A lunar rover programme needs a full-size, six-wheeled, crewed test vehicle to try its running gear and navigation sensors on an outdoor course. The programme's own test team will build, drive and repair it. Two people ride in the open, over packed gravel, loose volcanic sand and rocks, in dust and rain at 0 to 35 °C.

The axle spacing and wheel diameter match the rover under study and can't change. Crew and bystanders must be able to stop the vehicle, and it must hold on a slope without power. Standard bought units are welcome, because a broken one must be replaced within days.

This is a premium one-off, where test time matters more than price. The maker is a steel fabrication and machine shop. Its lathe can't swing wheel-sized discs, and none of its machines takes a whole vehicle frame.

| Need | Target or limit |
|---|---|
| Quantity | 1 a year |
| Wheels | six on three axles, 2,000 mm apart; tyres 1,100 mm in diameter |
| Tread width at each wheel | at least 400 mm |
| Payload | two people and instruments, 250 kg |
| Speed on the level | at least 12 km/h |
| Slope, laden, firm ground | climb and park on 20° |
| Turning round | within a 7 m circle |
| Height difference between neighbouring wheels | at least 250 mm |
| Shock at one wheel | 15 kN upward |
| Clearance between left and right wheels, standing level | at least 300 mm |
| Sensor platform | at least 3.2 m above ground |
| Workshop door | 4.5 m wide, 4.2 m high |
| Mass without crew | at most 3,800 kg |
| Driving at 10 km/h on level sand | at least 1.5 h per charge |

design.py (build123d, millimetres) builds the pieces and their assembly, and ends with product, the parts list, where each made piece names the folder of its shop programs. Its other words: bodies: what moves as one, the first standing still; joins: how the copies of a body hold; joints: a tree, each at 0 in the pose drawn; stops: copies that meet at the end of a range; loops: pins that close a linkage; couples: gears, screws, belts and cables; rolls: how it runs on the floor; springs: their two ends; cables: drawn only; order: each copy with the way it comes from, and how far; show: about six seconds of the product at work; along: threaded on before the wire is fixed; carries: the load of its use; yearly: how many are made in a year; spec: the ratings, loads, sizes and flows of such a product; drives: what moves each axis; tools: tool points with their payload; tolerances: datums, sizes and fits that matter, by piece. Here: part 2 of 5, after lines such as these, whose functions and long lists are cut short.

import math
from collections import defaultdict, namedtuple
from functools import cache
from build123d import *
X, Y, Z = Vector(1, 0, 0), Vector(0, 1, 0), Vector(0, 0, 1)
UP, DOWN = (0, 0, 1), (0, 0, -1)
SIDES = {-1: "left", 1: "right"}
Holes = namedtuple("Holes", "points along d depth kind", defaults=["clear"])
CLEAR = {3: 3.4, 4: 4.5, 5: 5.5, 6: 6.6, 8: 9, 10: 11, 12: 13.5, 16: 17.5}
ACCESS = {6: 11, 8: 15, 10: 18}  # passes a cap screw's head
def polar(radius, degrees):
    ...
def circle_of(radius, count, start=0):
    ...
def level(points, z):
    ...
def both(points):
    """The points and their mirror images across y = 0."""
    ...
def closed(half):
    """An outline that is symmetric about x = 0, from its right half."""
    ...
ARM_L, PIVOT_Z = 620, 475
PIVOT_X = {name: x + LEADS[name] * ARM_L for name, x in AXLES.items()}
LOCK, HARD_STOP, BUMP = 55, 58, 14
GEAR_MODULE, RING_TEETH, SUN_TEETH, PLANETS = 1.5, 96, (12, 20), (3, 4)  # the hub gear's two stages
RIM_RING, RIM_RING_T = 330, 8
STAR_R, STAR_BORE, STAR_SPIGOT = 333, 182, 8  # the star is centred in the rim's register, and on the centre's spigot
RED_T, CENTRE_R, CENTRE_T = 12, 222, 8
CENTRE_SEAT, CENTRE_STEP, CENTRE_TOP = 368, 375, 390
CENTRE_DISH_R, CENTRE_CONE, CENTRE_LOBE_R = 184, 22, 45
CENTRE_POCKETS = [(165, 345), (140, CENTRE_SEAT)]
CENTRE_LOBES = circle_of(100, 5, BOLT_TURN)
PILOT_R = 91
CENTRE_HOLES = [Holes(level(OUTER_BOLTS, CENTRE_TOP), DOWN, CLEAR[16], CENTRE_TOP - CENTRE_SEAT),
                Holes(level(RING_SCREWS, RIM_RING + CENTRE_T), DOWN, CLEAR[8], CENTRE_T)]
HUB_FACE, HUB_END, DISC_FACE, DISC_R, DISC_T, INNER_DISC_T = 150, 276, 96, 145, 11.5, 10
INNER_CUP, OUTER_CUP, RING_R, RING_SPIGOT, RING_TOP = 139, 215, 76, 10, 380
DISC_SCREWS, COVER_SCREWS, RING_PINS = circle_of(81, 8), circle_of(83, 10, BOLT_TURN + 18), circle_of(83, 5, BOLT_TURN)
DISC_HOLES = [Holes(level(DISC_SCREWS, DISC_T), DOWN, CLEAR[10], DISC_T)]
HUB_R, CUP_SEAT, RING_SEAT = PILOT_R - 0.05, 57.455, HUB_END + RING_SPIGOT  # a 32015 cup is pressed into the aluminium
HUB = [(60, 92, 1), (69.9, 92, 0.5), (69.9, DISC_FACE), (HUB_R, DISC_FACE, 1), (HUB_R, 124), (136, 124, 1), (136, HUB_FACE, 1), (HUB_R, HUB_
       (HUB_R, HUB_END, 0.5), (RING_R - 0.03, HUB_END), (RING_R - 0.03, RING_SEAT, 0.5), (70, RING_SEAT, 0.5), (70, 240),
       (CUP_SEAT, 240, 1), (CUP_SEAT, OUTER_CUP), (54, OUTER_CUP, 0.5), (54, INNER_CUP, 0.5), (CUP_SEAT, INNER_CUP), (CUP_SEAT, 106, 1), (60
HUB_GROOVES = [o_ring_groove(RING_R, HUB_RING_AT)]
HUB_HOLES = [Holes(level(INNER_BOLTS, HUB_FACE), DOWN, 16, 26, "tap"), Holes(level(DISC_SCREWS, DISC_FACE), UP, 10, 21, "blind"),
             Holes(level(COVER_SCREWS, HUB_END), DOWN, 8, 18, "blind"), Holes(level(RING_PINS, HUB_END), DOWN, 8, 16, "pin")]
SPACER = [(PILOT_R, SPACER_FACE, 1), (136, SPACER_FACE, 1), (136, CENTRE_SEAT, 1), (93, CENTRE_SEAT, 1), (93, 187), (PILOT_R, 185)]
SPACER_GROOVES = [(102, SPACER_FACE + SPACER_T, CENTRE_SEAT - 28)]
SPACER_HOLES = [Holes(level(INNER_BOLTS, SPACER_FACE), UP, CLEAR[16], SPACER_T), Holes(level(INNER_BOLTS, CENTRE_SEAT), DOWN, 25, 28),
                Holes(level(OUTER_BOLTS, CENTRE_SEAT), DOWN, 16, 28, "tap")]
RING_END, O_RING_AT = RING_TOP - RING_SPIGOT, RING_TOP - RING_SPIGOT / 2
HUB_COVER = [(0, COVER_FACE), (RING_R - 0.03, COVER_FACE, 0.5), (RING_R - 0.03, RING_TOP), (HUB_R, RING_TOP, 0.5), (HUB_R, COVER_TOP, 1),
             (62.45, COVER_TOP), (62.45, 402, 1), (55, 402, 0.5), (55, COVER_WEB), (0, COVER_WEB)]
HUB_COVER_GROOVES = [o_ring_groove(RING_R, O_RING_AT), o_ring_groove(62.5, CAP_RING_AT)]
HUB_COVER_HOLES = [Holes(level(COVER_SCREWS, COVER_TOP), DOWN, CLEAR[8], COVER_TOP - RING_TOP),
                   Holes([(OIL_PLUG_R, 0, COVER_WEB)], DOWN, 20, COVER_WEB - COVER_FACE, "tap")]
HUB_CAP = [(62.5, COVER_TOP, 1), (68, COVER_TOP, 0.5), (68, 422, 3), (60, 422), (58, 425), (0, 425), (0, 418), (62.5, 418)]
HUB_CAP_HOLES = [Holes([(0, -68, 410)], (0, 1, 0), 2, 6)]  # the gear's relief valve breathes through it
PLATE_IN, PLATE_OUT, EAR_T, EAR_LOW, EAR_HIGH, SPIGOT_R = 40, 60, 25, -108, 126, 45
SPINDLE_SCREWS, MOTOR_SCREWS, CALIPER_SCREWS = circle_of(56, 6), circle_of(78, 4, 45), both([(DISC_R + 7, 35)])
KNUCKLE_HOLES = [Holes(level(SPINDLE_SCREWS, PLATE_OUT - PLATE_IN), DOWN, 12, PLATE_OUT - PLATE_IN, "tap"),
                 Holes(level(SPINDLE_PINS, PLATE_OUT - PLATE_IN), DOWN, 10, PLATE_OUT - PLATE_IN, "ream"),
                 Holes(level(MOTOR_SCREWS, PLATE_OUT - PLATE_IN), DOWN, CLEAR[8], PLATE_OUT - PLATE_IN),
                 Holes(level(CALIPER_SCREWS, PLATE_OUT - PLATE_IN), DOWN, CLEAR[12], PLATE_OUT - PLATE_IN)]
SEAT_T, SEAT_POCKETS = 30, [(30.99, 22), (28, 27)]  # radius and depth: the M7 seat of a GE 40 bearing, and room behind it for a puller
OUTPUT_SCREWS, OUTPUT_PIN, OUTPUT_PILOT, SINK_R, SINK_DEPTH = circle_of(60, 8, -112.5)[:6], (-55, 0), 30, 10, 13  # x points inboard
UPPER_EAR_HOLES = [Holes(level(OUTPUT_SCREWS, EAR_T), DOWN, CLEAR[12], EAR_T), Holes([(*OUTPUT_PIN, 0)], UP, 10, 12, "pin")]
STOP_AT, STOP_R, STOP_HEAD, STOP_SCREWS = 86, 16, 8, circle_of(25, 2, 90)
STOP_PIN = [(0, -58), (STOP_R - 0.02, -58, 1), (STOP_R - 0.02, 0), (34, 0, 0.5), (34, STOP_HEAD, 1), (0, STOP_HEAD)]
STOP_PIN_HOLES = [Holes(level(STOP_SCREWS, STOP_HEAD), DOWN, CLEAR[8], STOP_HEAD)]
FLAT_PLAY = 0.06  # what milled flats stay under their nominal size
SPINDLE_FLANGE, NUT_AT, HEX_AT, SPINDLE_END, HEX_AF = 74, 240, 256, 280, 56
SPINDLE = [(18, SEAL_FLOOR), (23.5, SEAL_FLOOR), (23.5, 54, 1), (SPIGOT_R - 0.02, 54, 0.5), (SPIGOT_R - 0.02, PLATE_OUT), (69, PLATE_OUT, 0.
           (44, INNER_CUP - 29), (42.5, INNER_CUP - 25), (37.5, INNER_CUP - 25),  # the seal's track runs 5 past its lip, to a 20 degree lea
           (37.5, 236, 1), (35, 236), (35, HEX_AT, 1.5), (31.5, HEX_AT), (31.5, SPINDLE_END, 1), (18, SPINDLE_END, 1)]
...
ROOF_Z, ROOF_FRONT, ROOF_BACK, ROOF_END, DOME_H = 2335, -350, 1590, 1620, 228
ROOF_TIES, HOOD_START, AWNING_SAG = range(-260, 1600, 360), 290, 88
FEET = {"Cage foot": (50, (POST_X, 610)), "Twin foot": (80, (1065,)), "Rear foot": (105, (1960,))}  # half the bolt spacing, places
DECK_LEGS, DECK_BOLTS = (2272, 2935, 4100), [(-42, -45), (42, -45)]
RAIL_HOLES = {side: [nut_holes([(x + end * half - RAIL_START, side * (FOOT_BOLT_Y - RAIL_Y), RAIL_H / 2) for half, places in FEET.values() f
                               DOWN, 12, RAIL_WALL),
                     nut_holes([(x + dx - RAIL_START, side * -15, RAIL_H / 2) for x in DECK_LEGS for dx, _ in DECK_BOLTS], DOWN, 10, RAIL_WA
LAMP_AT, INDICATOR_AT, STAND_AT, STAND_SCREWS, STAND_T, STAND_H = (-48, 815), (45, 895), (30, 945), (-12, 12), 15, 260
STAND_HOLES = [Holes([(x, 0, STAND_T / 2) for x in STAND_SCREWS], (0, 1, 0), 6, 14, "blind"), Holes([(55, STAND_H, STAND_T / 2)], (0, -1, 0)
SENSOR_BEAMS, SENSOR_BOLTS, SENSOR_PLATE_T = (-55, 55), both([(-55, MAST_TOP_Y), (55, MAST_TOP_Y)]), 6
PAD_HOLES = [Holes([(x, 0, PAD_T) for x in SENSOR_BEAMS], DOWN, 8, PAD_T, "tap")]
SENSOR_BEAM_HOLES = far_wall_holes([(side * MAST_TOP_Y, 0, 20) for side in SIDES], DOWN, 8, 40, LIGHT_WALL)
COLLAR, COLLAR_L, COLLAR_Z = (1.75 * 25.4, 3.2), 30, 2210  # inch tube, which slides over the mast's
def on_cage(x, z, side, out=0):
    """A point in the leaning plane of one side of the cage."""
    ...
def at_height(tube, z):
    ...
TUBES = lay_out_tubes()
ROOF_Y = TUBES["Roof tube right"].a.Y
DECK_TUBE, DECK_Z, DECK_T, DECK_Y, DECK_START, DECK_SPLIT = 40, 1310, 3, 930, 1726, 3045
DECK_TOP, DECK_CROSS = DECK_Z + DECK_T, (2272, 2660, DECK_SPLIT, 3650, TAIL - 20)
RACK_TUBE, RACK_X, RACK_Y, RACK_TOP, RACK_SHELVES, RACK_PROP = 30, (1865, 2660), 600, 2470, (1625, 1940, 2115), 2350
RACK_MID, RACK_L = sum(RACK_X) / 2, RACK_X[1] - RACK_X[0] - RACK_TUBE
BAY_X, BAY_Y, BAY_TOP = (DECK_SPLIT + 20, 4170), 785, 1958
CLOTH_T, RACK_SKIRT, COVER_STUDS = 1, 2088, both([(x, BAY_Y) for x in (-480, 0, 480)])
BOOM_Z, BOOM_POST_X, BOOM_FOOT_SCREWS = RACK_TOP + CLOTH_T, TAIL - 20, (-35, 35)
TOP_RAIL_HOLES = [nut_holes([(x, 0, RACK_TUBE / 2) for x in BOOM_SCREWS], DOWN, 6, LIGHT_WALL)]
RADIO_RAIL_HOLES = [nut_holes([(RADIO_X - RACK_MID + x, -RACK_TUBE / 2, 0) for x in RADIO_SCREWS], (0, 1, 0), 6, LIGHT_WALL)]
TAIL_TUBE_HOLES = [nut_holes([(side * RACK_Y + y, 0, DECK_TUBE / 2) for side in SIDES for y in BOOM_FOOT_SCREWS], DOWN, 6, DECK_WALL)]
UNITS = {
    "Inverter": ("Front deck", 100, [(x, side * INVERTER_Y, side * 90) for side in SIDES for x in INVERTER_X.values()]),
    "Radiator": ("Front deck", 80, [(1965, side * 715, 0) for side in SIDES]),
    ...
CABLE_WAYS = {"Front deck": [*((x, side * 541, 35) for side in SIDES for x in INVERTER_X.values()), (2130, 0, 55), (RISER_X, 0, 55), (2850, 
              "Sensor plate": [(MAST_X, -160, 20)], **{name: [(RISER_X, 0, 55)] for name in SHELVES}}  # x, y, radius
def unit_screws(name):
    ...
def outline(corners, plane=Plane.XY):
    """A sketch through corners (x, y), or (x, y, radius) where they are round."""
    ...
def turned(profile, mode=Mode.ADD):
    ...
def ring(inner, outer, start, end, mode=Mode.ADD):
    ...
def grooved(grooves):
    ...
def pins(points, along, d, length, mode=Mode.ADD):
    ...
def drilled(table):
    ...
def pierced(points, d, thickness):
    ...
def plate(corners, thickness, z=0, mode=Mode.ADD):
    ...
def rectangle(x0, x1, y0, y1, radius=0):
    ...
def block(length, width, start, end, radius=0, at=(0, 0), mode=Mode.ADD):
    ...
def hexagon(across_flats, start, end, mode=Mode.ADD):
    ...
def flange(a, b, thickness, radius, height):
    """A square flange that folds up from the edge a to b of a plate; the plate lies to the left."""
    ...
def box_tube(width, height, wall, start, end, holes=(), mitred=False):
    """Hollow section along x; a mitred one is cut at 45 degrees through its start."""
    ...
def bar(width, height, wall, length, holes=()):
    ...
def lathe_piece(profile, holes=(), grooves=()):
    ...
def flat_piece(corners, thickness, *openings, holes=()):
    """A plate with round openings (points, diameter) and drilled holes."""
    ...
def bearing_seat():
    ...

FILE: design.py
def make_wheel_centre():
    with BuildPart() as centre:
        back = RIM_RING - STAR_SPIGOT
        turned([(0, back), (STAR_BORE - 0.05, back, 1), (STAR_BORE - 0.05, RIM_RING), (CENTRE_R, RIM_RING), (CENTRE_R, RIM_RING + CENTRE_T),
                (CENTRE_DISH_R, RIM_RING + CENTRE_T), (CENTRE_DISH_R, CENTRE_STEP, CENTRE_CONE), (0, CENTRE_STEP)])
        for z in (CENTRE_STEP, CENTRE_TOP):
            with BuildSketch(Plane.XY.offset(z)):
                Polygon(*CENTRE_LOBES, align=None)
                offset(amount=CENTRE_LOBE_R + CENTRE_TOP - z)
        loft(ruled=True)
        for radius, floor in CENTRE_POCKETS:
            ring(0, radius, back, floor, Mode.SUBTRACT)
        ring(0, PILOT_R + 0.1, RIM_RING, CENTRE_TOP, Mode.SUBTRACT)
        drilled(CENTRE_HOLES)
    return centre.part


def make_wheel_spacer():
    return lathe_piece(SPACER, SPACER_HOLES, SPACER_GROOVES)


def make_hub():
    return lathe_piece(HUB, HUB_HOLES, HUB_GROOVES)


def make_hub_cover():
    return lathe_piece(HUB_COVER, HUB_COVER_HOLES, HUB_COVER_GROOVES)


def make_hub_cap():
    return lathe_piece(HUB_CAP, HUB_CAP_HOLES)


def make_brake_disc():
    with BuildPart() as disc:
        ring(70.2, DISC_R, 0, DISC_T)
        drilled(DISC_HOLES)
    return disc.part


def make_wheel_stud():
    return lathe_piece([(0, -26), (8, -26, 1), (8, 44, 1.5), (0, 44)])


def make_wheel_nut():
    with BuildPart() as nut:
        hexagon(24, 0, 16)
        turned([(0, 0), (17.25, 0), (17.25, 2.4), (11.5, 5), (0, 5)])
        ring(0, 8, 0, 16, Mode.SUBTRACT)
    return nut.part


# ================================================================ Planetary hub gear, bought as a set and drawn at its pitch circles
def pitch_r(teeth):
    return GEAR_MODULE * teeth / 2


def make_ring_gear():
    """It is the gear's housing, between hub and cover."""
    teeth = pitch_r(RING_TEETH)
    profile = [(RING_R, HUB_END, 1), (HUB_R, HUB_END, 0.5), (HUB_R, RING_TOP, 0.5), (RING_R, RING_TOP, 1), (RING_R, RING_END), (teeth, RING_END),
               (teeth, RING_SEAT + 1), (RING_R, RING_SEAT + 1)]
    return lathe_piece(profile, [Holes(level(COVER_SCREWS, HUB_END), UP, CLEAR[8], RING_TOP - HUB_END), Holes(level(RING_PINS, HUB_END), UP, 8.1, 14)])


def planets(stage, start, end):
    sun, annulus = pitch_r(SUN_TEETH[stage]), pitch_r(RING_TEETH)
    centres = circle_of((annulus + sun) / 2, PLANETS[stage])
    pins(level(centres, start), UP, annulus - sun - 0.4, end - start)
    pins(level(centres, start - 3), UP, 20, end - start + 5)


def make_fixed_carrier():
    with BuildPart() as carrier:
        ring(16, 45, HEX_AT, 282)
        ring(16, 68, SPINDLE_END, 287)
        hexagon(HEX_AF + 0.06, HEX_AT, SPINDLE_END, Mode.SUBTRACT)
        planets(1, 289, 328)
        pins(level(circle_of(59, PLANETS[1], 180 / PLANETS[1]), 287), UP, 17, 43)
        ring(pitch_r(SUN_TEETH[1]) + 0.05, 68, 330, 336)
    return carrier.part


def make_input_carrier():
    with BuildPart() as carrier:
        ring(7.55, pitch_r(SUN_TEETH[1]), 289, 338)
        ring(7.55, 56, 336.2, 344)
        planets(0, 346, 366)
    return carrier.part


def flatted_bore(start, end):
    with BuildSketch(Plane.XY.offset(start)) as bore:
        Circle(10.02)
        Rectangle(30, SHAFT_AF + 0.04, mode=Mode.INTERSECT)
    extrude(bore.sketch, end - start, mode=Mode.SUBTRACT)


def make_sun_shaft():
    with BuildPart() as shaft:
        sun = pitch_r(SUN_TEETH[0])
        turned([(0, 58), (15, 58, 1.5), (15, 92), (7.5, 99), (7.5, 344.2), (sun, 344.2), (sun, 368), (6, RING_END - 0.1), (0, RING_END - 0.1)])
        flatted_bore(SHAFT_FLATS[1][0], SHAFT_FLATS[1][1] + 2)
    return shaft.part


def taper_cup(outer, width, race):
    return lathe_piece([(race, 0), (outer, 0, 1), (outer, width), (race + 0.2 * width, width)])


def taper_cone(bore, total, width, race):
    return lathe_piece([(bore, 1), (race + 0.15, 1), (race - 0.05 + 0.2 * width, width), (race - 1, width + 1), (race - 1, total), (bore, total, 1)])


def make_hub_bearing_cup():
    return taper_cup(57.5, 19, 51)


def make_hub_bearing_cone():
    return taper_cone(37.5, 25, 19, 51)


def make_pivot_bearing_outer():
    with BuildPart() as outer:
        turned([(0, -11), (31, -11, 0.8), (31, 11, 0.8), (0, 11)])
        Sphere(26.55, mode=Mode.SUBTRACT)
    return outer.part


def make_pivot_bearing_inner():
    with BuildPart() as inner:
        Sphere(26.5)
        turned([(20, -14, 0.5), (30, -14), (30, 14), (20, 14, 0.5)], Mode.INTERSECT)
    return inner.part


def lip_seal(shaft, outer, width):
    return lathe_piece([(shaft + 3, 0), (outer, 0), (outer, width), (outer - 2, width), (outer - 2, 2), (shaft + 4, 2), (shaft + 2, width - 1), (shaft, width - 1), (shaft, width - 2)])


def make_hub_seal():
    return lip_seal(44, 60, 12)


def make_motor_seal():
    return lip_seal(12.5, 21, 7)


def make_spindle_seal():
    return lip_seal(15, 23.5, 7)


def o_ring(bore, cord):
    with BuildPart() as seal:
        Torus((bore + cord) / 2, cord / 2)
    return seal.part


def make_cover_o_ring():
    return o_ring(147, 3)


def make_cap_o_ring():
    return o_ring(120, 3)


def make_jacket_o_ring():
    return o_ring(185, 3)


def make_spindle_nut():
    with BuildPart() as nut:
        turned([(35, 0), (42, 0), (46, 3), (46, 12), (35, 12)])
        with PolarLocations(46, 4):
            Box(7, 8, 30, mode=Mode.SUBTRACT)
    return nut.part


def make_knuckle_plate():
    corners = [(-100, EAR_LOW), (100, EAR_LOW), (100, -75, 20), (DISC_R + 30, -55, 15), (DISC_R + 30, 55, 15), (100, 75, 20), (100, EAR_HIGH), (-100, EAR_HIGH)]
    return flat_piece(corners, PLATE_OUT - PLATE_IN, ([(0, 0)], 2 * SPIGOT_R), holes=KNUCKLE_HOLES)


def make_upper_ear():
    """Its face z = 0 is screwed to the steering actuator's output."""
    with BuildPart() as ear:
        plate([(-72, -84, 8), (34, -84, 40), (76, -36, 40), (76, 36, 40), (34, 84, 40), (-72, 84, 8)], EAR_T)
        pierced([(0, 0)], 2 * OUTPUT_PILOT, EAR_T)
        drilled(UPPER_EAR_HOLES)
        pins(level(OUTPUT_SCREWS, EAR_T), DOWN, 2 * SINK_R, SINK_DEPTH, Mode.SUBTRACT)
    return ear.part


def make_lower_ear():
    """Its two horns meet the stop pin at the hard stops."""
    edge = HARD_STOP + math.degrees(math.asin(STOP_R / STOP_AT))
    half = [(58, 20, 20), (*polar(54, edge), 6), (*polar(102, edge), 3), (0, 104, 10), (-72, 70, 8)]
    with BuildPart() as ear:
        plate([*half, *((x, -y, r) for x, y, r in half[::-1])], SEAT_T)
        bearing_seat()
    return ear.part


def make_spindle():
    with BuildPart() as spindle:
        turned(SPINDLE)
        grooved(SPINDLE_GROOVES)
        with BuildSketch(Plane.XY.offset(HEX_AT)):
            Circle(40)
            RegularPolygon((HEX_AF - FLAT_PLAY) / 2, 6, major_radius=False, mode=Mode.SUBTRACT)
        extrude(amount=SPINDLE_END - HEX_AT, mode=Mode.SUBTRACT)
        drilled(SPINDLE_HOLES)
    return spindle.part


def make_caliper():
    corners = [(-43, -45, 10), (-15, -70, 10), (31, -62, 12), (43, 0, 60), (31, 62, 12), (-15, 70, 10), (-43, 45, 10)]
    with BuildPart() as caliper:
        plate([(DISC_R + x, y, r) for x, y, r in corners], 62, PLATE_OUT)
        ring(0, DISC_R + 3, DISC_FACE - DISC_T - 0.3, DISC_FACE + 0.3, Mode.SUBTRACT)
        pins(level(CALIPER_SCREWS, PLATE_OUT), UP, 12, 22, Mode.SUBTRACT)
        pins([(DISC_R + 40, 0, 72)], (1, 0, 0), 14, 16)
    return caliper.part


def make_motor_housing():
    with BuildPart() as housing:
        turned(MOTOR_HOUSING)
        grooved(MOTOR_GROOVES)
        block(10, 80, MOTOR_BACK, POWER_FLAT_END, at=(POWER_FLAT + 5, 0), mode=Mode.SUBTRACT)
        block(10, 80, CHANNELS[0][1], CHANNELS[1][0], at=(CROSSOVER + 5, 0), mode=Mode.SUBTRACT)
        drilled(MOTOR_HOLES)
    return housing.part


def make_water_jacket():
    return lathe_piece(JACKET, JACKET_HOLES)


def make_hose_elbow():
    """Its thread points to -z, its barb to x."""
    with BuildPart() as elbow:
        hexagon(17, 0, 8)
        turned([(0, -7), (7, -7), (7, 28, 3), (0, 28)])
        pins([(0, 0, 20)], (1, 0, 0), 9, 32)
        ring(0, 3.5, -7, 23, Mode.SUBTRACT)
        pins([(0, 0, 20)], (1, 0, 0), 6, 32, Mode.SUBTRACT)
    return elbow.part


def make_end_shield():
    return lathe_piece(END_SHIELD, SHIELD_HOLES)


def make_motor_cover():
    return lathe_piece(MOTOR_COVER, MOTOR_COVER_HOLES)


def make_rotor_shaft():
    with BuildPart() as shaft:
        turned(ROTOR_SHAFT)
        for start, end in SHAFT_FLATS:
            for way in (-1, 1):
                block(30, 6, start, end, at=(0, way * ((SHAFT_AF - FLAT_PLAY) / 2 + 3)), mode=Mode.SUBTRACT)
        for end, way in ((ROTOR_SHAFT[0][1], 1), (ROTOR_SHAFT[-1][1], -1)):
            turned([(0, end), (CENTRE_HOLE / math.sqrt(3), end), (0, end + way * CENTRE_HOLE)], Mode.SUBTRACT)
    return shaft.part


def make_stator():
    start, end = STACK
    return lathe_piece([(55, start), (59, start), (59, start - 17, 4), (79, start - 17, 4), (79, start), (STATOR_R - 0.05, start), (STATOR_R - 0.05, end, 0.5),
                        (79, end), (79, end + 16, 4), (59, end + 16, 4), (59, end), (55, end)])


def make_rotor():
    with BuildPart() as rotor:
        turned([(17.5, STACK[0]), (54.3, STACK[0]), (54.3, STACK[1]), (17.5, STACK[1], 0.5)])
        pins(level(circle_of(33, 6), STACK[0]), UP, 16, STACK[1] - STACK[0], Mode.SUBTRACT)
    return rotor.part


def make_motor_bearing_outer():
    return lathe_piece([(17.08, 0), (26, 0, 0.3), (26, 15, 0.3), (17.08, 15)])


def make_motor_bearing_inner():
    return lathe_piece([(12.5, 0, 0.3), (16.8, 0), (16.8, 15), (12.5, 15, 0.3)])


def make_holding_brake():
    """The lining runs between its armature and its own steel flange. For towing, two screws in its back draw the armature off."""
    with BuildPart() as brake:
        turned([(20, BRAKE_BACK), (65, BRAKE_BACK, 2), (65, BRAKE_FACE), (24, BRAKE_FACE), (24, FRICTION_FACE), (50, FRICTION_FACE),
                (50, FRICTION_FACE - 9), (20, FRICTION_FACE - 9)])
        pins(level(BRAKE_SCREWS, BRAKE_BACK), UP, CLEAR[6], BRAKE_FACE - BRAKE_BACK, Mode.SUBTRACT)
        pins(level(RELEASE_SCREWS, BRAKE_BACK), DOWN, 10, 6)
        block(26, 8, BRAKE_FACE - 4, BRAKE_FACE, at=(54, 0), mode=Mode.SUBTRACT)  # way for the resolver's lead
    return brake.part


def make_brake_rotor():
    with BuildPart() as rotor:
        turned([(0, SHAFT_END), (17, SHAFT_END), (17, FRICTION_FACE - 8.8), (48, FRICTION_FACE - 8.8), (48, FRICTION_FACE - 0.2), (0, FRICTION_FACE - 0.2)])
        flatted_bore(*SHAFT_FLATS[0])
    return rotor.part


def make_resolver_stator():
    profile = [(20.5, RESOLVER_SEAT - 3), (46, RESOLVER_SEAT - 3), (46, RESOLVER_SEAT), (RESOLVER_R - 0.01, RESOLVER_SEAT),
               (RESOLVER_R - 0.01, RESOLVER_STOP - 3, 0.5), (20.5, RESOLVER_STOP - 3)]
    return lathe_piece(profile, [Holes(level(RESOLVER_SCREWS, RESOLVER_SEAT), DOWN, CLEAR[4], 3)])


def make_resolver_rotor():
    with BuildPart() as rotor:
        turned([(0, RESOLVER_STOP), (14, RESOLVER_STOP), (14, RESOLVER_STOP - 6), (20, RESOLVER_STOP - 6), (20, RESOLVER_STOP - 17), (0, RESOLVER_STOP - 17)])
        flatted_bore(*SHAFT_FLATS[0])
    return rotor.part


def fitting(thread, length, bore, height):
    """A screwed cable fitting; its thread points to -z."""
    with BuildPart() as piece:
        hexagon(thread + 4, 0, 5)
        turned([(0, -length), (thread / 2, -length), (thread / 2, 5), (thread / 2 + 1.5, 5), (thread / 2 + 1.5, height, 2), (0, height)])
        if bore:
            ring(0, bore / 2, -length, height, Mode.SUBTRACT)
    return piece.part


def make_power_socket():
    """Its flange lies on z = 0; its mouth, with the plug's coupling nut, looks along x."""
    with BuildPart() as socket:
        block(40, 54, 0, 4, 4)
        ring(0, 15, 4, POWER_AXIS)
        pins([(-18, 0, POWER_AXIS)], (1, 0, 0), 36, POWER_MOUTH + 18)
        pins([(28, 0, POWER_AXIS)], (1, 0, 0), 44, 28)
        pierced(POWER_SCREWS, CLEAR[4], 4)
    return socket.part


def make_signal_socket():
    return fitting(20, 5, 0, 18)


def make_oil_plug():
    return fitting(20, 11, 0, 9)


def make_cover_plug():
    with BuildPart() as plug:
        turned([(0, -6), (10, -6), (10, 0), (12.5, 0), (12.5, 4, 0.5), (0, 4)])
        hexagon(10, -2, 4, Mode.SUBTRACT)
    return plug.part


def make_cable_gland():
    return fitting(20, 5, 14, 22)


def make_stub_plug():
    return fitting(18, 12, 0, 9)


def make_angle_sensor():
    with BuildPart() as sensor:
        turned([(0, -63), (8, -63), (8, -13), (9, -13), (9, 5), (7, 5), (7, 22, 1), (0, 22)])
        hexagon(24, 0, 8)
    return sensor.part


def make_magnet():
    return lathe_piece([(0, 0), (5, 0), (5, 3), (0, 3)])


# ================================================================ Arm and steering drive
def make_upper_prong():
    eye = REDUCER_R + 22
    with BuildPart() as prong:
        plate([(0, -eye), (210, -PRONG_Y, 60), (PRONG_END, -PRONG_Y, 10), (PRONG_END, PRONG_Y, 10), (210, PRONG_Y, 60), (0, eye)], PRONG_T)
        ring(0, eye, 0, PRONG_T)
        pierced([(0, 0)], 2 * REDUCER_R, PRONG_T)
        pierced([(215, 0)], 90, PRONG_T)
        drilled(UPPER_PRONG_HOLES)
    return prong.part


def make_lower_prong():
    """The stub's seat carries the kingpin's side load. It is bored on the actuator's axis after welding."""
    half = [(PRONG_END + 15, PRONG_Y, 10), (THROAT - 20, PRONG_Y, 60), (-56, 48, 25)]
    return flat_piece([*half, *((x, -y, r) for x, y, r in half[::-1])], PRONG_T, ([(0, 0)], 2 * STUB_R), ([(STOP_AT, 0)], 2 * STOP_R), ([(200, 0)], 80),
                      holes=LOWER_PRONG_HOLES)


def make_prong_rib():
    """Two on the upper prong, which bears the wheel's load. The holes take cable ties."""
    end = PRONG_END - 10
    return flat_piece([(92, 0), (end, 0), (end, RIB_H - 25, 10), (300, RIB_H, 30), (200, RIB_H, 60), (92, 18, 8)], RIB_T, ([(215, RIB_H - 18), (290, RIB_H - 18)], 10))


def make_cable_bridge():
    """The lines to the knuckle are tied to it."""
    return flat_piece(rectangle(-BOX / 2, BOX / 2, -15, 15), BRIDGE_T, ([(x, 0) for x in range(-45, 46, 18)], 6))


def make_stop_pin():
    return lathe_piece(STOP_PIN, STOP_PIN_HOLES)


def make_yoke_cheek():
    top = BOX_Z + BOX / 2
    corners = [(THROAT, PRONG_LOW), (360, PRONG_LOW), (470, BOX_Z - 25, 15), (470, top - 15, 15), (PRONG_END - 4, PRONG_HIGH), (THROAT, PRONG_HIGH)]
    return flat_piece(corners, CHEEK_T, ([(305, 70)], 50))


def make_arm_neck():
    return box_tube(BOX, BOX, BOX_WALL, 0, ELBOW - THROAT - MITRE_SHIFT, mitred=True)


def make_arm_beam():
    return box_tube(BOX, BOX, BOX_WALL, 0, ARM_L - BOX / 2 - MITRE_SHIFT, mitred=True)


def make_mitre_plate():
    return flat_piece(rectangle(-90, 90, -65, 65, 10), MITRE_T, ([(0, 0)], 40))


def make_pivot_tube():
    return bar(BOX, BOX, BOX_WALL, OUTER_BOSS - INNER_BOSS - 2 * (SEAT_T + BEARING_GAP))


def strap(width, height, radius, bundle):
    """A band round a box section and the cables on each side of it."""
    with BuildPart() as band:
        for grow, mode in ((1.5, Mode.ADD), (0, Mode.SUBTRACT)):
            left, right, top = -width / 2 - bundle[0] - grow, width / 2 + bundle[1] + grow, height / 2 + grow
            plate(rectangle(left, right, -top, top, radius + grow), 12, -6, mode)
    return band.part


def make_arm_strap():
    return strap(BOX, BOX, 1.5 * BOX_WALL, (22, 14))


def make_rail_strap():
    return strap(RAIL_W, RAIL_H, 1.5 * RAIL_WALL, (0, 68))


def grommet(r, sheet):
    return lathe_piece([(r - 3.8, -4), (r - 1, -4), (r + 0.8, -1), (r + 0.8, 0), (r, 0), (r, sheet), (r + 3, sheet), (r + 3, sheet + 3), (r - 3.8, sheet + 3)])


def make_grommet_40():
    return grommet(20, SENSOR_PLATE_T)


def make_grommet_70():
    return grommet(35, DECK_T)


def make_grommet_110():
    return grommet(55, DECK_T)


def make_neck_cap():
    return flat_piece(rectangle(-57, 57, -57, 57, 8), 4, ([(0, -45)], 8))


def make_pivot_end():
    with BuildPart() as end:
        plate(rectangle(-66, 66, -66, 66, 14), SEAT_T)
        bearing_seat()
    return end.part


def make_strut_lug():
    return flat_piece([(-45, 0), (45, 0), (14, LUG_H + 26, 18), (-14, LUG_H + 26, 18)], LUG_T, ([(0, LUG_H)], 16.3))


def make_stub():
    return lathe_piece(STUB, STUB_HOLES)


def make_shim():
    with BuildPart() as shim:
        ring(STUB_R + 0.5, 50, 0, SHIM_T)
        pierced(STUB_SCREWS, CLEAR[10], SHIM_T)
    return shim.part


def make_steering_servo():
    """The sealed reducer on the kingpin's axis, its bevel head, and the servo, which lies along x. Its flange stands on z = 0."""
    with BuildPart() as servo:
        turned([(0, OUTPUT_FACE + 3), (REDUCER_R - 0.05, OUTPUT_FACE + 3, 1), (REDUCER_R - 0.05, 0), (111, 0, 0.5), (111, REDUCER_FLANGE, 1),
                (90, REDUCER_FLANGE), (90, 52, 10), (48, 52), (48, SERVO_AXIS + 36, 6), (0, SERVO_AXIS + 36)])
        pins([(0, 0, SERVO_AXIS)], (1, 0, 0), 64, 125)
        for size, start, end in ((100, 125, 140), (96, 140, 270), (100, 270, 305)):
            extrude(outline(rectangle(-size / 2, size / 2, SERVO_AXIS - size / 2, SERVO_AXIS + size / 2, 20), Plane.YZ.offset(start)), end - start, dir=(1, 0, 0))
        pins([(305, 0, SERVO_AXIS)], (1, 0, 0), 80, SERVO_END - 305)
        pins([(SERVO_END, 0, SERVO_AXIS)], (1, 0, 0), 24, 22)
        pierced(REDUCER_SCREWS, CLEAR[10], REDUCER_FLANGE)
        ring(0, 76.05, OUTPUT_FACE, 36, Mode.SUBTRACT)
        ring(0, 82.05, -12, 36, Mode.SUBTRACT)
    return servo.part


def make_steering_output():
    profile = [(0, OUTPUT_FACE - 6), (OUTPUT_PILOT - 0.02, OUTPUT_FACE - 6, 1), (OUTPUT_PILOT - 0.02, OUTPUT_FACE), (76, OUTPUT_FACE, 0.5),
               (76, -11.95), (82, -11.95), (82, 35.95), (0, 35.95)]
    return lathe_piece(profile, [Holes(level(OUTPUT_SCREWS, OUTPUT_FACE), UP, 12, 22), Holes([(*OUTPUT_PIN, OUTPUT_FACE)], UP, 10.02, 12)])


def damper_eye(z, way):
    pins([(0, -10, z)], (0, 1, 0), 46, 20)
    pins([(0, 0, z + way * 16)], (0, 0, way), 20, 36)
    with Locations((0, 0, z)):
        Sphere(16.05, mode=Mode.SUBTRACT)
    pins([(0, -10, z)], (0, 1, 0), 27, 20, Mode.SUBTRACT)


def make_eye_ball():
    """The bolt clamps it between the lugs, and the eye swings on it."""
    with BuildPart() as ball:
        Sphere(16)
        ring(0, 11.5, -EYE_W / 2, EYE_W / 2)
        ring(0, 8.02, -EYE_W / 2, EYE_W / 2, Mode.SUBTRACT)
    return ball.part


def make_damper_tube():
    with BuildPart() as tube:
        damper_eye(0, 1)
        turned([(0, 48), (30, 48, 4), (30, DAMPER_TOP, 2), (10.05, DAMPER_TOP), (10.05, DAMPER_TOP - 20), (25, DAMPER_TOP - 20), (25, 58), (0, 58)])
    return tube.part


def make_damper_rod():
    piston = DAMPER_TOP - 20 - STRUT_OUT
    with BuildPart() as rod:
        damper_eye(STRUT_L, -1)
        turned([(0, piston - 25), (24.95, piston - 25), (24.95, piston), (10, piston), (10, TOP_SEAT - 8), (46.5, TOP_SEAT - 8, 1), (46.5, TOP_SEAT),
                (SPRING_D / 2, TOP_SEAT), (SPRING_D / 2, TOP_SEAT + 6), (20, TOP_SEAT + 12), (0, TOP_SEAT + 12)])
        ring(26, 30, DAMPER_TOP - STRUT_IN, TOP_SEAT - 8)  # the bump stop's cup
    return rod.part


def make_bump_stop():
    """A part of the damper, drawn free; the tube squeezes it."""
    top = TOP_SEAT - 8
    return lathe_piece([(10, top), *((22 - 4 * (k % 2), top - BUMP_STOP_L * k / 7) for k in range(8)), (10, top - BUMP_STOP_L)])


def make_strut_bolt():
    return make_bolt(16, 90)


def make_spring_seat():
    return lathe_piece([(30, -16), (45, -16, 1), (SPRING_D / 2, -7), (SPRING_D / 2, 0), (46.5, 0), (46.5, 8, 1), (30, 8)])


def make_spring():
    with BuildPart() as spring:
        ring(SPRING_D / 2 - SPRING_WIRE, SPRING_D / 2, 0, SPRING_FITTED)
    return spring.part


# ================================================================ Chassis
def make_rail_left():
    return box_tube(RAIL_W, RAIL_H, RAIL_WALL, 0, RAIL_END - RAIL_START, RAIL_HOLES[-1])

def make_rail_right():
    return box_tube(RAIL_W, RAIL_H, RAIL_WALL, 0, RAIL_END - RAIL_START, RAIL_HOLES[1])


def make_front_beam():
    return bar(RAIL_W, RAIL_H, RAIL_WALL, 2 * FRAME_Y, FRONT_BEAM_HOLES)


def make_rear_beam():
    return bar(RAIL_W, RAIL_H, RAIL_WALL, 2 * FRAME_Y)


def make_cross_member():
    return bar(RAIL_W, RAIL_H, RAIL_WALL, 2 * (FRAME_Y - RAIL_W), CROSS_HOLES)


def make_inner_rail():
    return bar(KEEL_W, KEEL_H, KEEL_WALL, KEEL_END - KEEL_START, KEEL_HOLES)


def make_seat_bearer():
    return bar(BEARER, BEARER, BEARER_WALL, PIVOT_X["middle"] - PIVOT_X["front"] - RAIL_W, SEAT_BEARER_HOLES)


def make_foot_bearer():
    return bar(BEARER, BEARER, BEARER_WALL, PIVOT_X["front"] - RAIL_W / 2 - RAIL_START, FOOT_BEARER_HOLES)


def make_rail_strip():
    with BuildPart() as strip:
        Box(RAIL_END - RAIL_START - 20, *RAIL_STRIP)
    return strip.part


def make_beam_end_plate():
    return flat_piece(rectangle(-54, 54, -82, 79, 5), BRACKET_T, ([(0, -60)], 8))


def make_nose_strip():
    return flat_piece(rectangle(-350, 350, -25, 25, 3), BRACKET_T)


def make_tow_eye():
    return flat_piece([(0, -65), (75, -65, 40), (75, 65, 40), (0, 65)], 20, ([(38, 0)], 36))


def make_button_arm():
    """From the inner rail, under the rail and out between the wheels."""
    return bar(BEARER, BEARER, BEARER_WALL, BUTTON_Y - BRACKET_T - KEEL_Y - KEEL_W / 2)


def make_button_plate():
    return flat_piece(rectangle(-30, 30, -44, 44, 5), BRACKET_T, holes=BUTTON_PLATE_HOLES)


def make_pivot_bracket():
    top, low = BRACKET_REACH
    corners = [(-top, 465), (-top, 315), (-low, 0), (-low + 45, -85, 20), (low - 45, -85, 20), (low, 0), (top, 315), (top, 465)]
    with BuildPart() as piece:
        plate(corners, BRACKET_T)
        for n in (1, 5):
            flange(corners[n], corners[n + 1], BRACKET_T, 1.5 * BRACKET_T, BRACKET_FLANGE)
        pierced([(0, 0)], 2 * BOSS_R + 0.4, BRACKET_T)
        drilled(BRACKET_HOLES)
    return piece.part


def make_inner_bracket():
    top = FRAME_LOW - PIVOT_Z
    return flat_piece(closed([(70, -85, 40), (190, top - KEEL_H, 30), (190, top)]), INNER_BRACKET_T, ([(0, 0)], 2 * BOSS_R + 0.4))


def make_bracket_web():
    """An arch before the pivot and one behind it tie the two brackets against the bearings' thrust."""
    inner, top = KEEL_Y + KEEL_W / 2 + INNER_BRACKET_T, FRAME_LOW - PIVOT_Z
    arch = [(inner, -15), (inner + 25, -15), (inner + 140, 170, 30), (FRAME_Y - 140, 170, 30), (FRAME_Y - 25, -15), (FRAME_Y, -15)]
    under_strut = [(FRAME_Y, top), (FRAME_Y - RAIL_W, top), (FRAME_Y - RAIL_W - 20, 330, 20), (690, 330, 20), (640, top, 20), (inner, top)]
    return flat_piece(arch + under_strut, WEB_T, ([WEB_HOLE], 90))


def make_pivot_boss():
    return lathe_piece(PIVOT_BOSS, BOSS_HOLES)


def make_pivot_cap():
    return lathe_piece(PIVOT_CAP, PIVOT_CAP_HOLES)


def carrying_sheet(host, corners, thickness, *openings):
    """A sheet with the screw holes of the units that stand on it, and its cable ways."""
    screws = [point for name, unit in UNITS.items() if unit[0] == host for point in unit_screws(name)]
    return flat_piece(corners, thickness, (screws, CLEAR[6]), *openings, *(([(x, y)], 2 * r) for x, y, r in CABLE_WAYS.get(host, ())))


def make_floor():
    held = [(SEAT_X + x, side * SEAT_Y + y) for side in SIDES for x, y in SEAT_SCREWS] + [(COLUMN_X + x, -SEAT_Y) for x, _ in COLUMN_SCREWS]
    return carrying_sheet("Floor", rectangle(FLOOR_START, FLOOR_END, -FLOOR_Y, FLOOR_Y, 10), FLOOR_T, (FLOOR_SCREWS, CLEAR[6]), (held, CLEAR[8]))


def make_hanger():
    return box_tube(40, 40, LIGHT_WALL, 0, HANGER_L, HANGER_HOLES)


def make_sensor_shoe():
    with BuildPart() as shoe:
        plate([(-28, -200, 5), (28, -200, 5), (28, 200, 5), (-135, 200, 25), (-135, 130, 25), (-28, 90, 20)], SHOE_T)
        pierced(SHOE_SCREWS, CLEAR[6], SHOE_T)
        with BuildSketch():
            with Locations(SHOE_WINDOW):
                SlotOverall(56, 38)
        extrude(amount=SHOE_T, mode=Mode.SUBTRACT)
    return shoe.part


# ================================================================ Battery
def make_battery_tray():
    inner = TRAY_Y - TRAY_T
    with BuildPart() as tray:
        extrude(outline(closed([(TRAY_Y, 0, 2 * TRAY_T), (TRAY_Y, TRAY_H), (inner, TRAY_H), (inner, TRAY_T, TRAY_T)]), Plane.YZ), TRAY_L / 2, both=True)
    return tray.part


def end_wall(end):
    units = [unit[1:] for unit in WALL_UNITS.values() if unit[0] == end]
    screws = [(y + way * half, WALL_UNIT_Z) for y, _, half in units for way in SIDES]
    return flat_piece(closed([(TRAY_Y - TRAY_T, TRAY_T, TRAY_T + 0.5), (TRAY_Y - TRAY_T, TRAY_H)]), TRAY_T, (screws, CLEAR[6]), *(([(y, WALL_UNIT_Z)], d) for y, d, _ in units))


def make_tray_front():
    return end_wall(-1)


def make_tray_end():
    return end_wall(1)


def round_rim(inset, corner):
    return rectangle(inset - RIM_X, RIM_X - inset, inset - RIM_Y, RIM_Y - inset, corner)


def make_tray_rim():
    width, depth = CORD_GROOVE
    with BuildPart() as rim:
        plate(round_rim(0, 10), RIM_T)
        plate(round_rim(CORD_INSET - width / 2, CORD_CORNER + width / 2), depth, RIM_T - depth, Mode.SUBTRACT)
        plate(round_rim(CORD_INSET + width / 2, CORD_CORNER - width / 2), RIM_T)
        plate(round_rim(RIM_W, 10), RIM_T, mode=Mode.SUBTRACT)
        drilled(RIM_HOLES)
    return rim.part


def make_sealing_cord():
    with BuildPart() as cord:
        with BuildSketch(Plane.YZ):
            with Locations((RIM_Y - CORD_INSET, 0)):
                Circle(CORD / 2)
        sweep(path=outline(round_rim(CORD_INSET, CORD_CORNER)).wire())
    return cord.part


def make_battery_lid():
    """It is drawn with its top down; its edges are turned over the rim."""
    corners = round_rim(0, 0)
    with BuildPart() as lid:
        plate(corners, TRAY_T)
        for a, b in lid_edges():
            flange(a, b, TRAY_T, TRAY_T, LID_EDGE)
        pierced(LID_SCREWS, LID_HOLE, TRAY_T)
    return lid.part


def lid_edges():
    """Each stops short of the corners."""
    corners = [Vector(corner) for corner in round_rim(0, 0)]
    return [[tuple(p + (q - p).normalized() * TRAY_T)[:2] for p, q in ((a, b), (b, a))] for a, b in zip(corners, corners[1:] + corners[:1])]


def make_module_rail():
    with BuildPart() as rail:
        Box(2 * (TRAY_Y - 4 * TRAY_T), *MODULE_RAIL)
        drilled(MODULE_RAIL_HOLES)
    return rail.part


def make_battery_bearer():
    return bar(BEARER, BEARER_H, BEARER_WALL, 2 * KEEL_Y + 40, BATTERY_BEARER_HOLES)


def make_battery_module():
    with BuildPart() as module:
        block(600, 175, 0, MODULE_H, 6)
        block(2 * MODULE_HOLD + 30, 60, 0, FOOT_H, 6)
        pierced(circle_of(MODULE_HOLD, 2), CLEAR[8], FOOT_H)
        with Locations((0, 0, MODULE_H)):
            with GridLocations(46, 1, 10, 1):
                Box(3, 175, 6, mode=Mode.SUBTRACT)
        pins(level(circle_of(MODULE_POST, 2), MODULE_H), UP, 22, 12)
        pins(level(circle_of(55, 2, 90), MODULE_H), UP, 16, 12)  # the cell monitor's chain, in and out
    return module.part


def make_contactor_unit():
    with BuildPart() as unit:
        block(200, 400, 0, FOOT_H, 10)
        block(200, 320, FOOT_H, 90, 10)
        pierced(CONTACTOR_SCREWS, CLEAR[8], FOOT_H)
        pins([(-45, y, 90) for y in (-100, 0)], UP, 76, 80)  # contactors
        pins([(55, y, 90) for y in (-100, 0)], UP, 22, 20)  # outgoing studs
        pins([(-80, 100, 110)], (1, 0, 0), 52, 110)  # fuse
    return unit.part


def make_battery_master():
    with BuildPart() as master:
        block(200, 110, 0, FOOT_H, 10)
        block(120, 110, FOOT_H, 60, 10)
        pierced(MASTER_SCREWS, CLEAR[8], FOOT_H)
        pins([(x, 0, 60) for x in range(-39, 40, 26)], UP, 16, 12)
    return master.part


def wall_unit(name, width, height):
    """Its flange lies on z = 0, and its neck reaches through the wall."""
    _, _, hole, half = WALL_UNITS[name]
    with BuildPart() as unit:
        block(2 * half + 22, width, 0, 16, 8)
        block(2 * half - 16, width - 16, 16, height, 8)
        pins([(0, 0, 0)], DOWN, hole - 1, 25)
        pins(level(circle_of(half, 2), 0), UP, 6, 14, Mode.SUBTRACT)
    return unit.part


def make_service_plug():
    return wall_unit("Service plug", 70, 60)


def make_battery_socket():
    return wall_unit("Battery socket", 70, 55)


def make_data_socket():
    return wall_unit("Data socket", 40, 35)


def make_battery_vent():
    return wall_unit("Battery vent", 60, 26)


def make_earth_stud():
    with BuildPart() as stud:
        turned([(0, 0), (7, 0), (7, 4), (4, 4), (4, 18, 1), (0, 18)])
        hexagon(13, 6, 12.5)
    return stud.part


def make_earth_lug():
    with BuildPart() as lug:
        block(24, 14, 0, 2, 3, at=(5, 0))
        pins([(10, 0, 5)], (1, 0, 0), 9, 18)
        pierced([(0, 0)], 6.4, 2)
    return lug.part


# ================================================================ Cage, mast and roof
def tube_plane(name):
    """A tube's own axes: x along it from a, y toward the vehicle's x or along the tube that it meets."""
    tube = TUBES[name]
    way = (tube.b - tube.a).normalized()
    across = X if abs(way.X) < 0.999 else next((TUBES[c].b - TUBES[c].a for c in tube.cuts if c), Z)
    return Plane(tube.a, x_dir=way, z_dir=way.cross(across))


def tube_cuts(name):
    """In the tube's own axes: its two saw cuts (x, normal), and its notches and holes (point, way, diameter, length)."""
    tube, plane = TUBES[name], tube_plane(name)
    local = lambda way: Vector(way.dot(plane.x_dir), way.dot(plane.y_dir), way.dot(plane.z_dir)).normalized()
    ends, notches = [], []
    for x, inward, cut in zip((0, (tube.b - tube.a).length), (1, -1), tube.cuts):
        if isinstance(cut, str):
            other = TUBES[cut]
            way = local(other.b - other.a)
            normal = (X - way * way.X).normalized()
            ends.append((x + inward * 0.2 * other.size[0] / normal.X, normal))  # the saw takes the notch's thin ears off
            notches.append((Vector(x, 0, 0), way, other.size[0], 4 * tube.size[0]))
        else:
            normal = local(cut) if cut else X
            ends.append((x, normal * math.copysign(1, normal.X)))
    for other in (TUBES[n] for n in tube.crosses):
        start, way = local(other.a - tube.a) * (other.a - tube.a).length, local(other.b - other.a)
        notches.append((start - way * ((start.Y * way.Y + start.Z * way.Z) / (1 - way.X ** 2)), way, other.size[0], 4 * tube.size[0]))
    for point, way, d in tube.holes:
        notches.append((Vector((point - tube.a).length, 0, 0), local(way), d, 1.2 * tube.size[0]))
    return ends, notches


def round_tube(name):
    d, wall = TUBES[name].size
    ends, notches = tube_cuts(name)
    with BuildPart() as tube:
        with BuildSketch(Plane.YZ.offset(-2 * d)):
            Circle(d / 2)
            Circle(d / 2 - wall, mode=Mode.SUBTRACT)
        extrude(amount=ends[1][0] + 4 * d)
        for (x, normal), keep in zip(ends, (Keep.TOP, Keep.BOTTOM)):
            split(bisect_by=Plane((x, 0, 0), z_dir=normal), keep=keep)
        for point, way, size, length in notches:
            pins([point - way * length / 2], way, size, length, Mode.SUBTRACT)
    return tube.part


def make_front_post():
    return round_tube("Front post left")


def make_front_leg_left():
    return round_tube("Front leg left")


def make_fore_strut_left():
    return round_tube("Fore strut left")


def make_aft_strut_left():
    return round_tube("Aft strut left")


def make_rear_brace_left():
    return round_tube("Rear brace left")


def make_rear_leg_left():
    return round_tube("Rear leg left")


def make_sill():
    return round_tube("Sill left")


def make_console_post():
    return round_tube("Console post left")


def make_console_tie():
    return round_tube("Console tie left")


def make_arm_rest():
    return round_tube("Arm rest left")


def make_screen_pillar_left():
    return round_tube("Screen pillar left")


def make_top_tube():
    return round_tube("Top tube left")


def make_mast_fore_leg_left():
    return round_tube("Mast fore leg left")


def make_mast_aft_leg_left():
    return round_tube("Mast aft leg left")


def make_mast_side_tie():
    return round_tube("Mast side tie left")


def make_front_leg_right():
    return round_tube("Front leg right")


def make_fore_strut_right():
    return round_tube("Fore strut right")


def make_aft_strut_right():
    return round_tube("Aft strut right")


def make_rear_brace_right():
    return round_tube("Rear brace right")


def make_rear_leg_right():
    return round_tube("Rear leg right")


def make_screen_pillar_right():
    return round_tube("Screen pillar right")


def make_mast_fore_leg_right():
    return round_tube("Mast fore leg right")


def make_mast_aft_leg_right():
    return round_tube("Mast aft leg right")


def make_dash_bar():
    return round_tube("Dash bar")


def make_front_hoop_bar():
    return round_tube("Front hoop bar")


def make_rear_hoop_bar():
    return round_tube("Rear hoop bar")


def make_harness_bar():
    return round_tube("Harness bar")


def make_mast_fore_tie():
    return round_tube("Mast fore tie")


def make_mast_aft_tie():
    return round_tube("Mast aft tie")


def make_roof_tube_left():
    return round_tube("Roof tube left")


def make_roof_stay_left():
    return round_tube("Roof stay left")


def make_roof_tube_right():
    return round_tube("Roof tube right")


def make_roof_stay_right():
    return round_tube("Roof stay right")


def make_roof_rear_tube():
    return round_tube("Roof rear tube")


def make_roof_front_tube():
    return round_tube("Roof front tube")


def cage_foot(half):
    return flat_piece(rectangle(-half - 18, half + 18, -45, 45, 16), FOOT_T, ([(-half, FOOT_BOLT_Y - RAIL_Y), (half, FOOT_BOLT_Y - RAIL_Y)], CLEAR[12]))


def make_cage_foot():
    return cage_foot(FEET["Cage foot"][0])


def make_twin_foot():
    return cage_foot(FEET["Twin foot"][0])


def make_rear_foot():
    return cage_foot(FEET["Rear foot"][0])


def make_post_cap():
    screws = [LAMP_AT, INDICATOR_AT, *((STAND_AT[0] + x, STAND_AT[1]) for x in STAND_SCREWS)]
    corners = [(-75, 785, 10), (92, 785, 10), (92, 860, 20), (62, 962, 10), (0, 962, 10), (-75, 845, 20)]
    return flat_piece(corners, CAP_T, (screws, CLEAR[6]))


def make_mirror_stand():
    with BuildPart() as stand:
        plate([(-22, 0), (22, 0), (22, 90, 8), (68, 90, 4), (68, STAND_H), (-52, STAND_H), (-52, 90, 4), (-22, 90, 8)], STAND_T)
        for x in (-21, 28):
            block(30, 120, 0, STAND_T, 5, at=(x, 172), mode=Mode.SUBTRACT)
        drilled(STAND_HOLES)
    return stand.part


def side_panel_plane():
    leg = TUBES["Front leg left"]
    up = on_cage(0, 1, -1) - on_cage(0, 0, -1)
    return Plane(at_height(leg, 1662), x_dir=X, z_dir=X.cross(up)), (leg.b - leg.a).X / (leg.b - leg.a).dot(up.normalized())


def make_side_panel():
    lean = side_panel_plane()[1]
    edge = -CAGE[0] / 2 * math.hypot(1, lean)
    return flat_piece([(-300, -58, 4), (edge - 58 * lean, -58), (edge + 58 * lean, 58), (-300, 58, 4)], 3, ([(-230, 0), (-130, 0)], CLEAR[6]))


def make_node_plate():
    return flat_piece([(x, y, 8) for x, y in circle_of(80, 4)], NODE_T, (circle_of(44, 4), CLEAR[8]))


def make_mast_pad():
    return flat_piece(rectangle(-85, 85, -60, 60, 8), PAD_T, holes=PAD_HOLES)


def make_mast_collar():
    with BuildPart() as collar:
        ring(COLLAR[0] / 2 - COLLAR[1], COLLAR[0] / 2, 0, COLLAR_L)
    return collar.part


def make_tube_tie():
    with BuildPart() as tie:
        ring(MAST[0] / 2, MAST[0] / 2 + 1.5, -4, 4)
        block(7, 8, -5, 5, 1, at=(0, -MAST[0] / 2 - 4.5))
    return tie.part


def make_sensor_beam():
    return bar(40, 40, LIGHT_WALL, 960, SENSOR_BEAM_HOLES)


def make_sensor_plate():
    return carrying_sheet("Sensor plate", rectangle(MAST_X - 90, MAST_X + 90, -500, 500, 10), SENSOR_PLATE_T, ([(MAST_X + x, y) for x, y in SENSOR_BOLTS], ACCESS[8]))


def cloth_surface(x0, x1, y0, y1, height, rows=24, columns=14):
    """A cloth that is held flat at its edges; height(u, v) is its belly, with u and v from 0 to 1."""
    grid = [[(i / rows, j / columns) for j in range(columns + 1)] for i in range(rows + 1)]
    return Face.make_surface_from_array_of_points([[Vector(x0 + (x1 - x0) * u, y0 + (y1 - y0) * v, height(u, v)) for u, v in row] for row in grid], tol=0.05)


def cloth(surface):
    with BuildPart() as piece:
        add(Solid.extrude(surface, Z * CLOTH_T))
    return piece.part


def awning_surface():
    """It sags in two bays, and is drawn upside down."""
    belly = lambda u, v: math.sin(math.pi * u) ** 0.9 * math.sin(math.pi * v) * (AWNING_SAG + 12 * math.cos(6 * math.pi * u))
    return cloth_surface(ROOF_FRONT, ROOF_BACK, -ROOF_Y, ROOF_Y, lambda u, v: belly(min(u, 1 - u), v))


def hood_surface():
    return cloth_surface(HOOD_START, ROOF_BACK, -ROOF_Y, ROOF_Y, lambda u, v: DOME_H * (1 - abs(2 * u - 1) ** 2.6) ** 1.25 * math.sin(math.pi * v))


def make_roof_tie():
    return lathe_piece([(THIN[0] / 2, -12), (THIN[0] / 2 + CLOTH_T, -12), (THIN[0] / 2 + CLOTH_T, 12), (THIN[0] / 2, 12)])


def make_awning():
    return cloth(awning_surface())


def make_roof_hood():
    return cloth(hood_surface())


# ================================================================ Deck, rack, covers and booms
def make_deck_side():
    return box_tube(DECK_TUBE, DECK_TUBE, DECK_WALL, 0, TAIL - DECK_START)


def make_deck_cross_tube():
    return bar(DECK_TUBE, DECK_TUBE, DECK_WALL, 2 * DECK_Y - DECK_TUBE)


def make_deck_tail_tube():
    return bar(DECK_TUBE, DECK_TUBE, DECK_WALL, 2 * DECK_Y - DECK_TUBE, TAIL_TUBE_HOLES)


def make_deck_nose_tube():
    return bar(DECK_TUBE, DECK_TUBE, DECK_WALL, 2 * RACK_Y + DECK_TUBE)


def make_deck_runner():
    return box_tube(DECK_TUBE, DECK_TUBE, DECK_WALL, 0, DECK_CROSS[0] - RACK_X[0] - DECK_TUBE)


def make_rack_sill():
    return box_tube(DECK_TUBE, DECK_TUBE, DECK_WALL, 0, DECK_CROSS[1] - DECK_CROSS[0] - DECK_TUBE)


def make_deck_leg():
    return box_tube(DECK_TUBE, DECK_TUBE, DECK_WALL, 0, DECK_Z - DECK_TUBE - CAGE_LOW)


def make_deck_foot():
    return flat_piece(rectangle(-60, 60, -65, 28, 8), FOOT_T, (DECK_BOLTS, CLEAR[10]))


def driver_ways(start, end):
    return both([(x + dx, DECK_Y + dy) for x in DECK_LEGS if start < x < end for dx, dy in DECK_BOLTS]), 22


def post_vents(xs, y):
    return both([(x, y) for x in xs]), 16


def make_front_deck():
    half = [(DECK_SPLIT, DECK_Y + 10), (2070, DECK_Y + 10, 10), (2070, 790, 20), (RACK_X[0] - 25, 790, 10)]
    return carrying_sheet("Front deck", [*half, *((p[0], -p[1], *p[2:]) for p in half[::-1])], DECK_T, driver_ways(0, DECK_SPLIT), post_vents(RACK_X, RACK_Y))


def make_rear_deck():
    feet = both([(BOOM_POST_X, RACK_Y + y) for y in BOOM_FOOT_SCREWS])
    return carrying_sheet("Rear deck", rectangle(DECK_SPLIT, TAIL, -DECK_Y - 10, DECK_Y + 10), DECK_T, driver_ways(DECK_SPLIT, TAIL), (feet, CLEAR[6]), post_vents(BAY_X, BAY_Y))


def rack_tube(length, holes=()):
    return bar(RACK_TUBE, RACK_TUBE, LIGHT_WALL, length, holes)


def make_rack_post():
    return rack_tube(RACK_TOP - DECK_TOP)


def make_rack_rail():
    return rack_tube(RACK_L)


def make_rack_top_rail():
    return rack_tube(RACK_L, TOP_RAIL_HOLES)


def make_radio_rail():
    return rack_tube(RACK_L, RADIO_RAIL_HOLES)


def make_rack_cross_rail():
    return rack_tube(2 * RACK_Y - RACK_TUBE)


def make_rack_prop():
    return rack_tube(RACK_SHELVES[1] - RACK_SHELVES[0] - RACK_TUBE - DECK_T)


def shelf(host):
    x0, x1 = RACK_X[0] + RACK_TUBE / 2 + 8, RACK_X[1] - RACK_TUBE / 2 - 8
    return carrying_sheet(host, rectangle(x0, x1, -RACK_Y - RACK_TUBE / 2, RACK_Y + RACK_TUBE / 2, 4), DECK_T)


def make_lower_shelf():
    return shelf("Lower shelf")


def make_middle_shelf():
    return shelf("Middle shelf")


def make_upper_shelf():
    return shelf("Upper shelf")


def make_bay_post():
    return rack_tube(BAY_TOP - DECK_TOP)
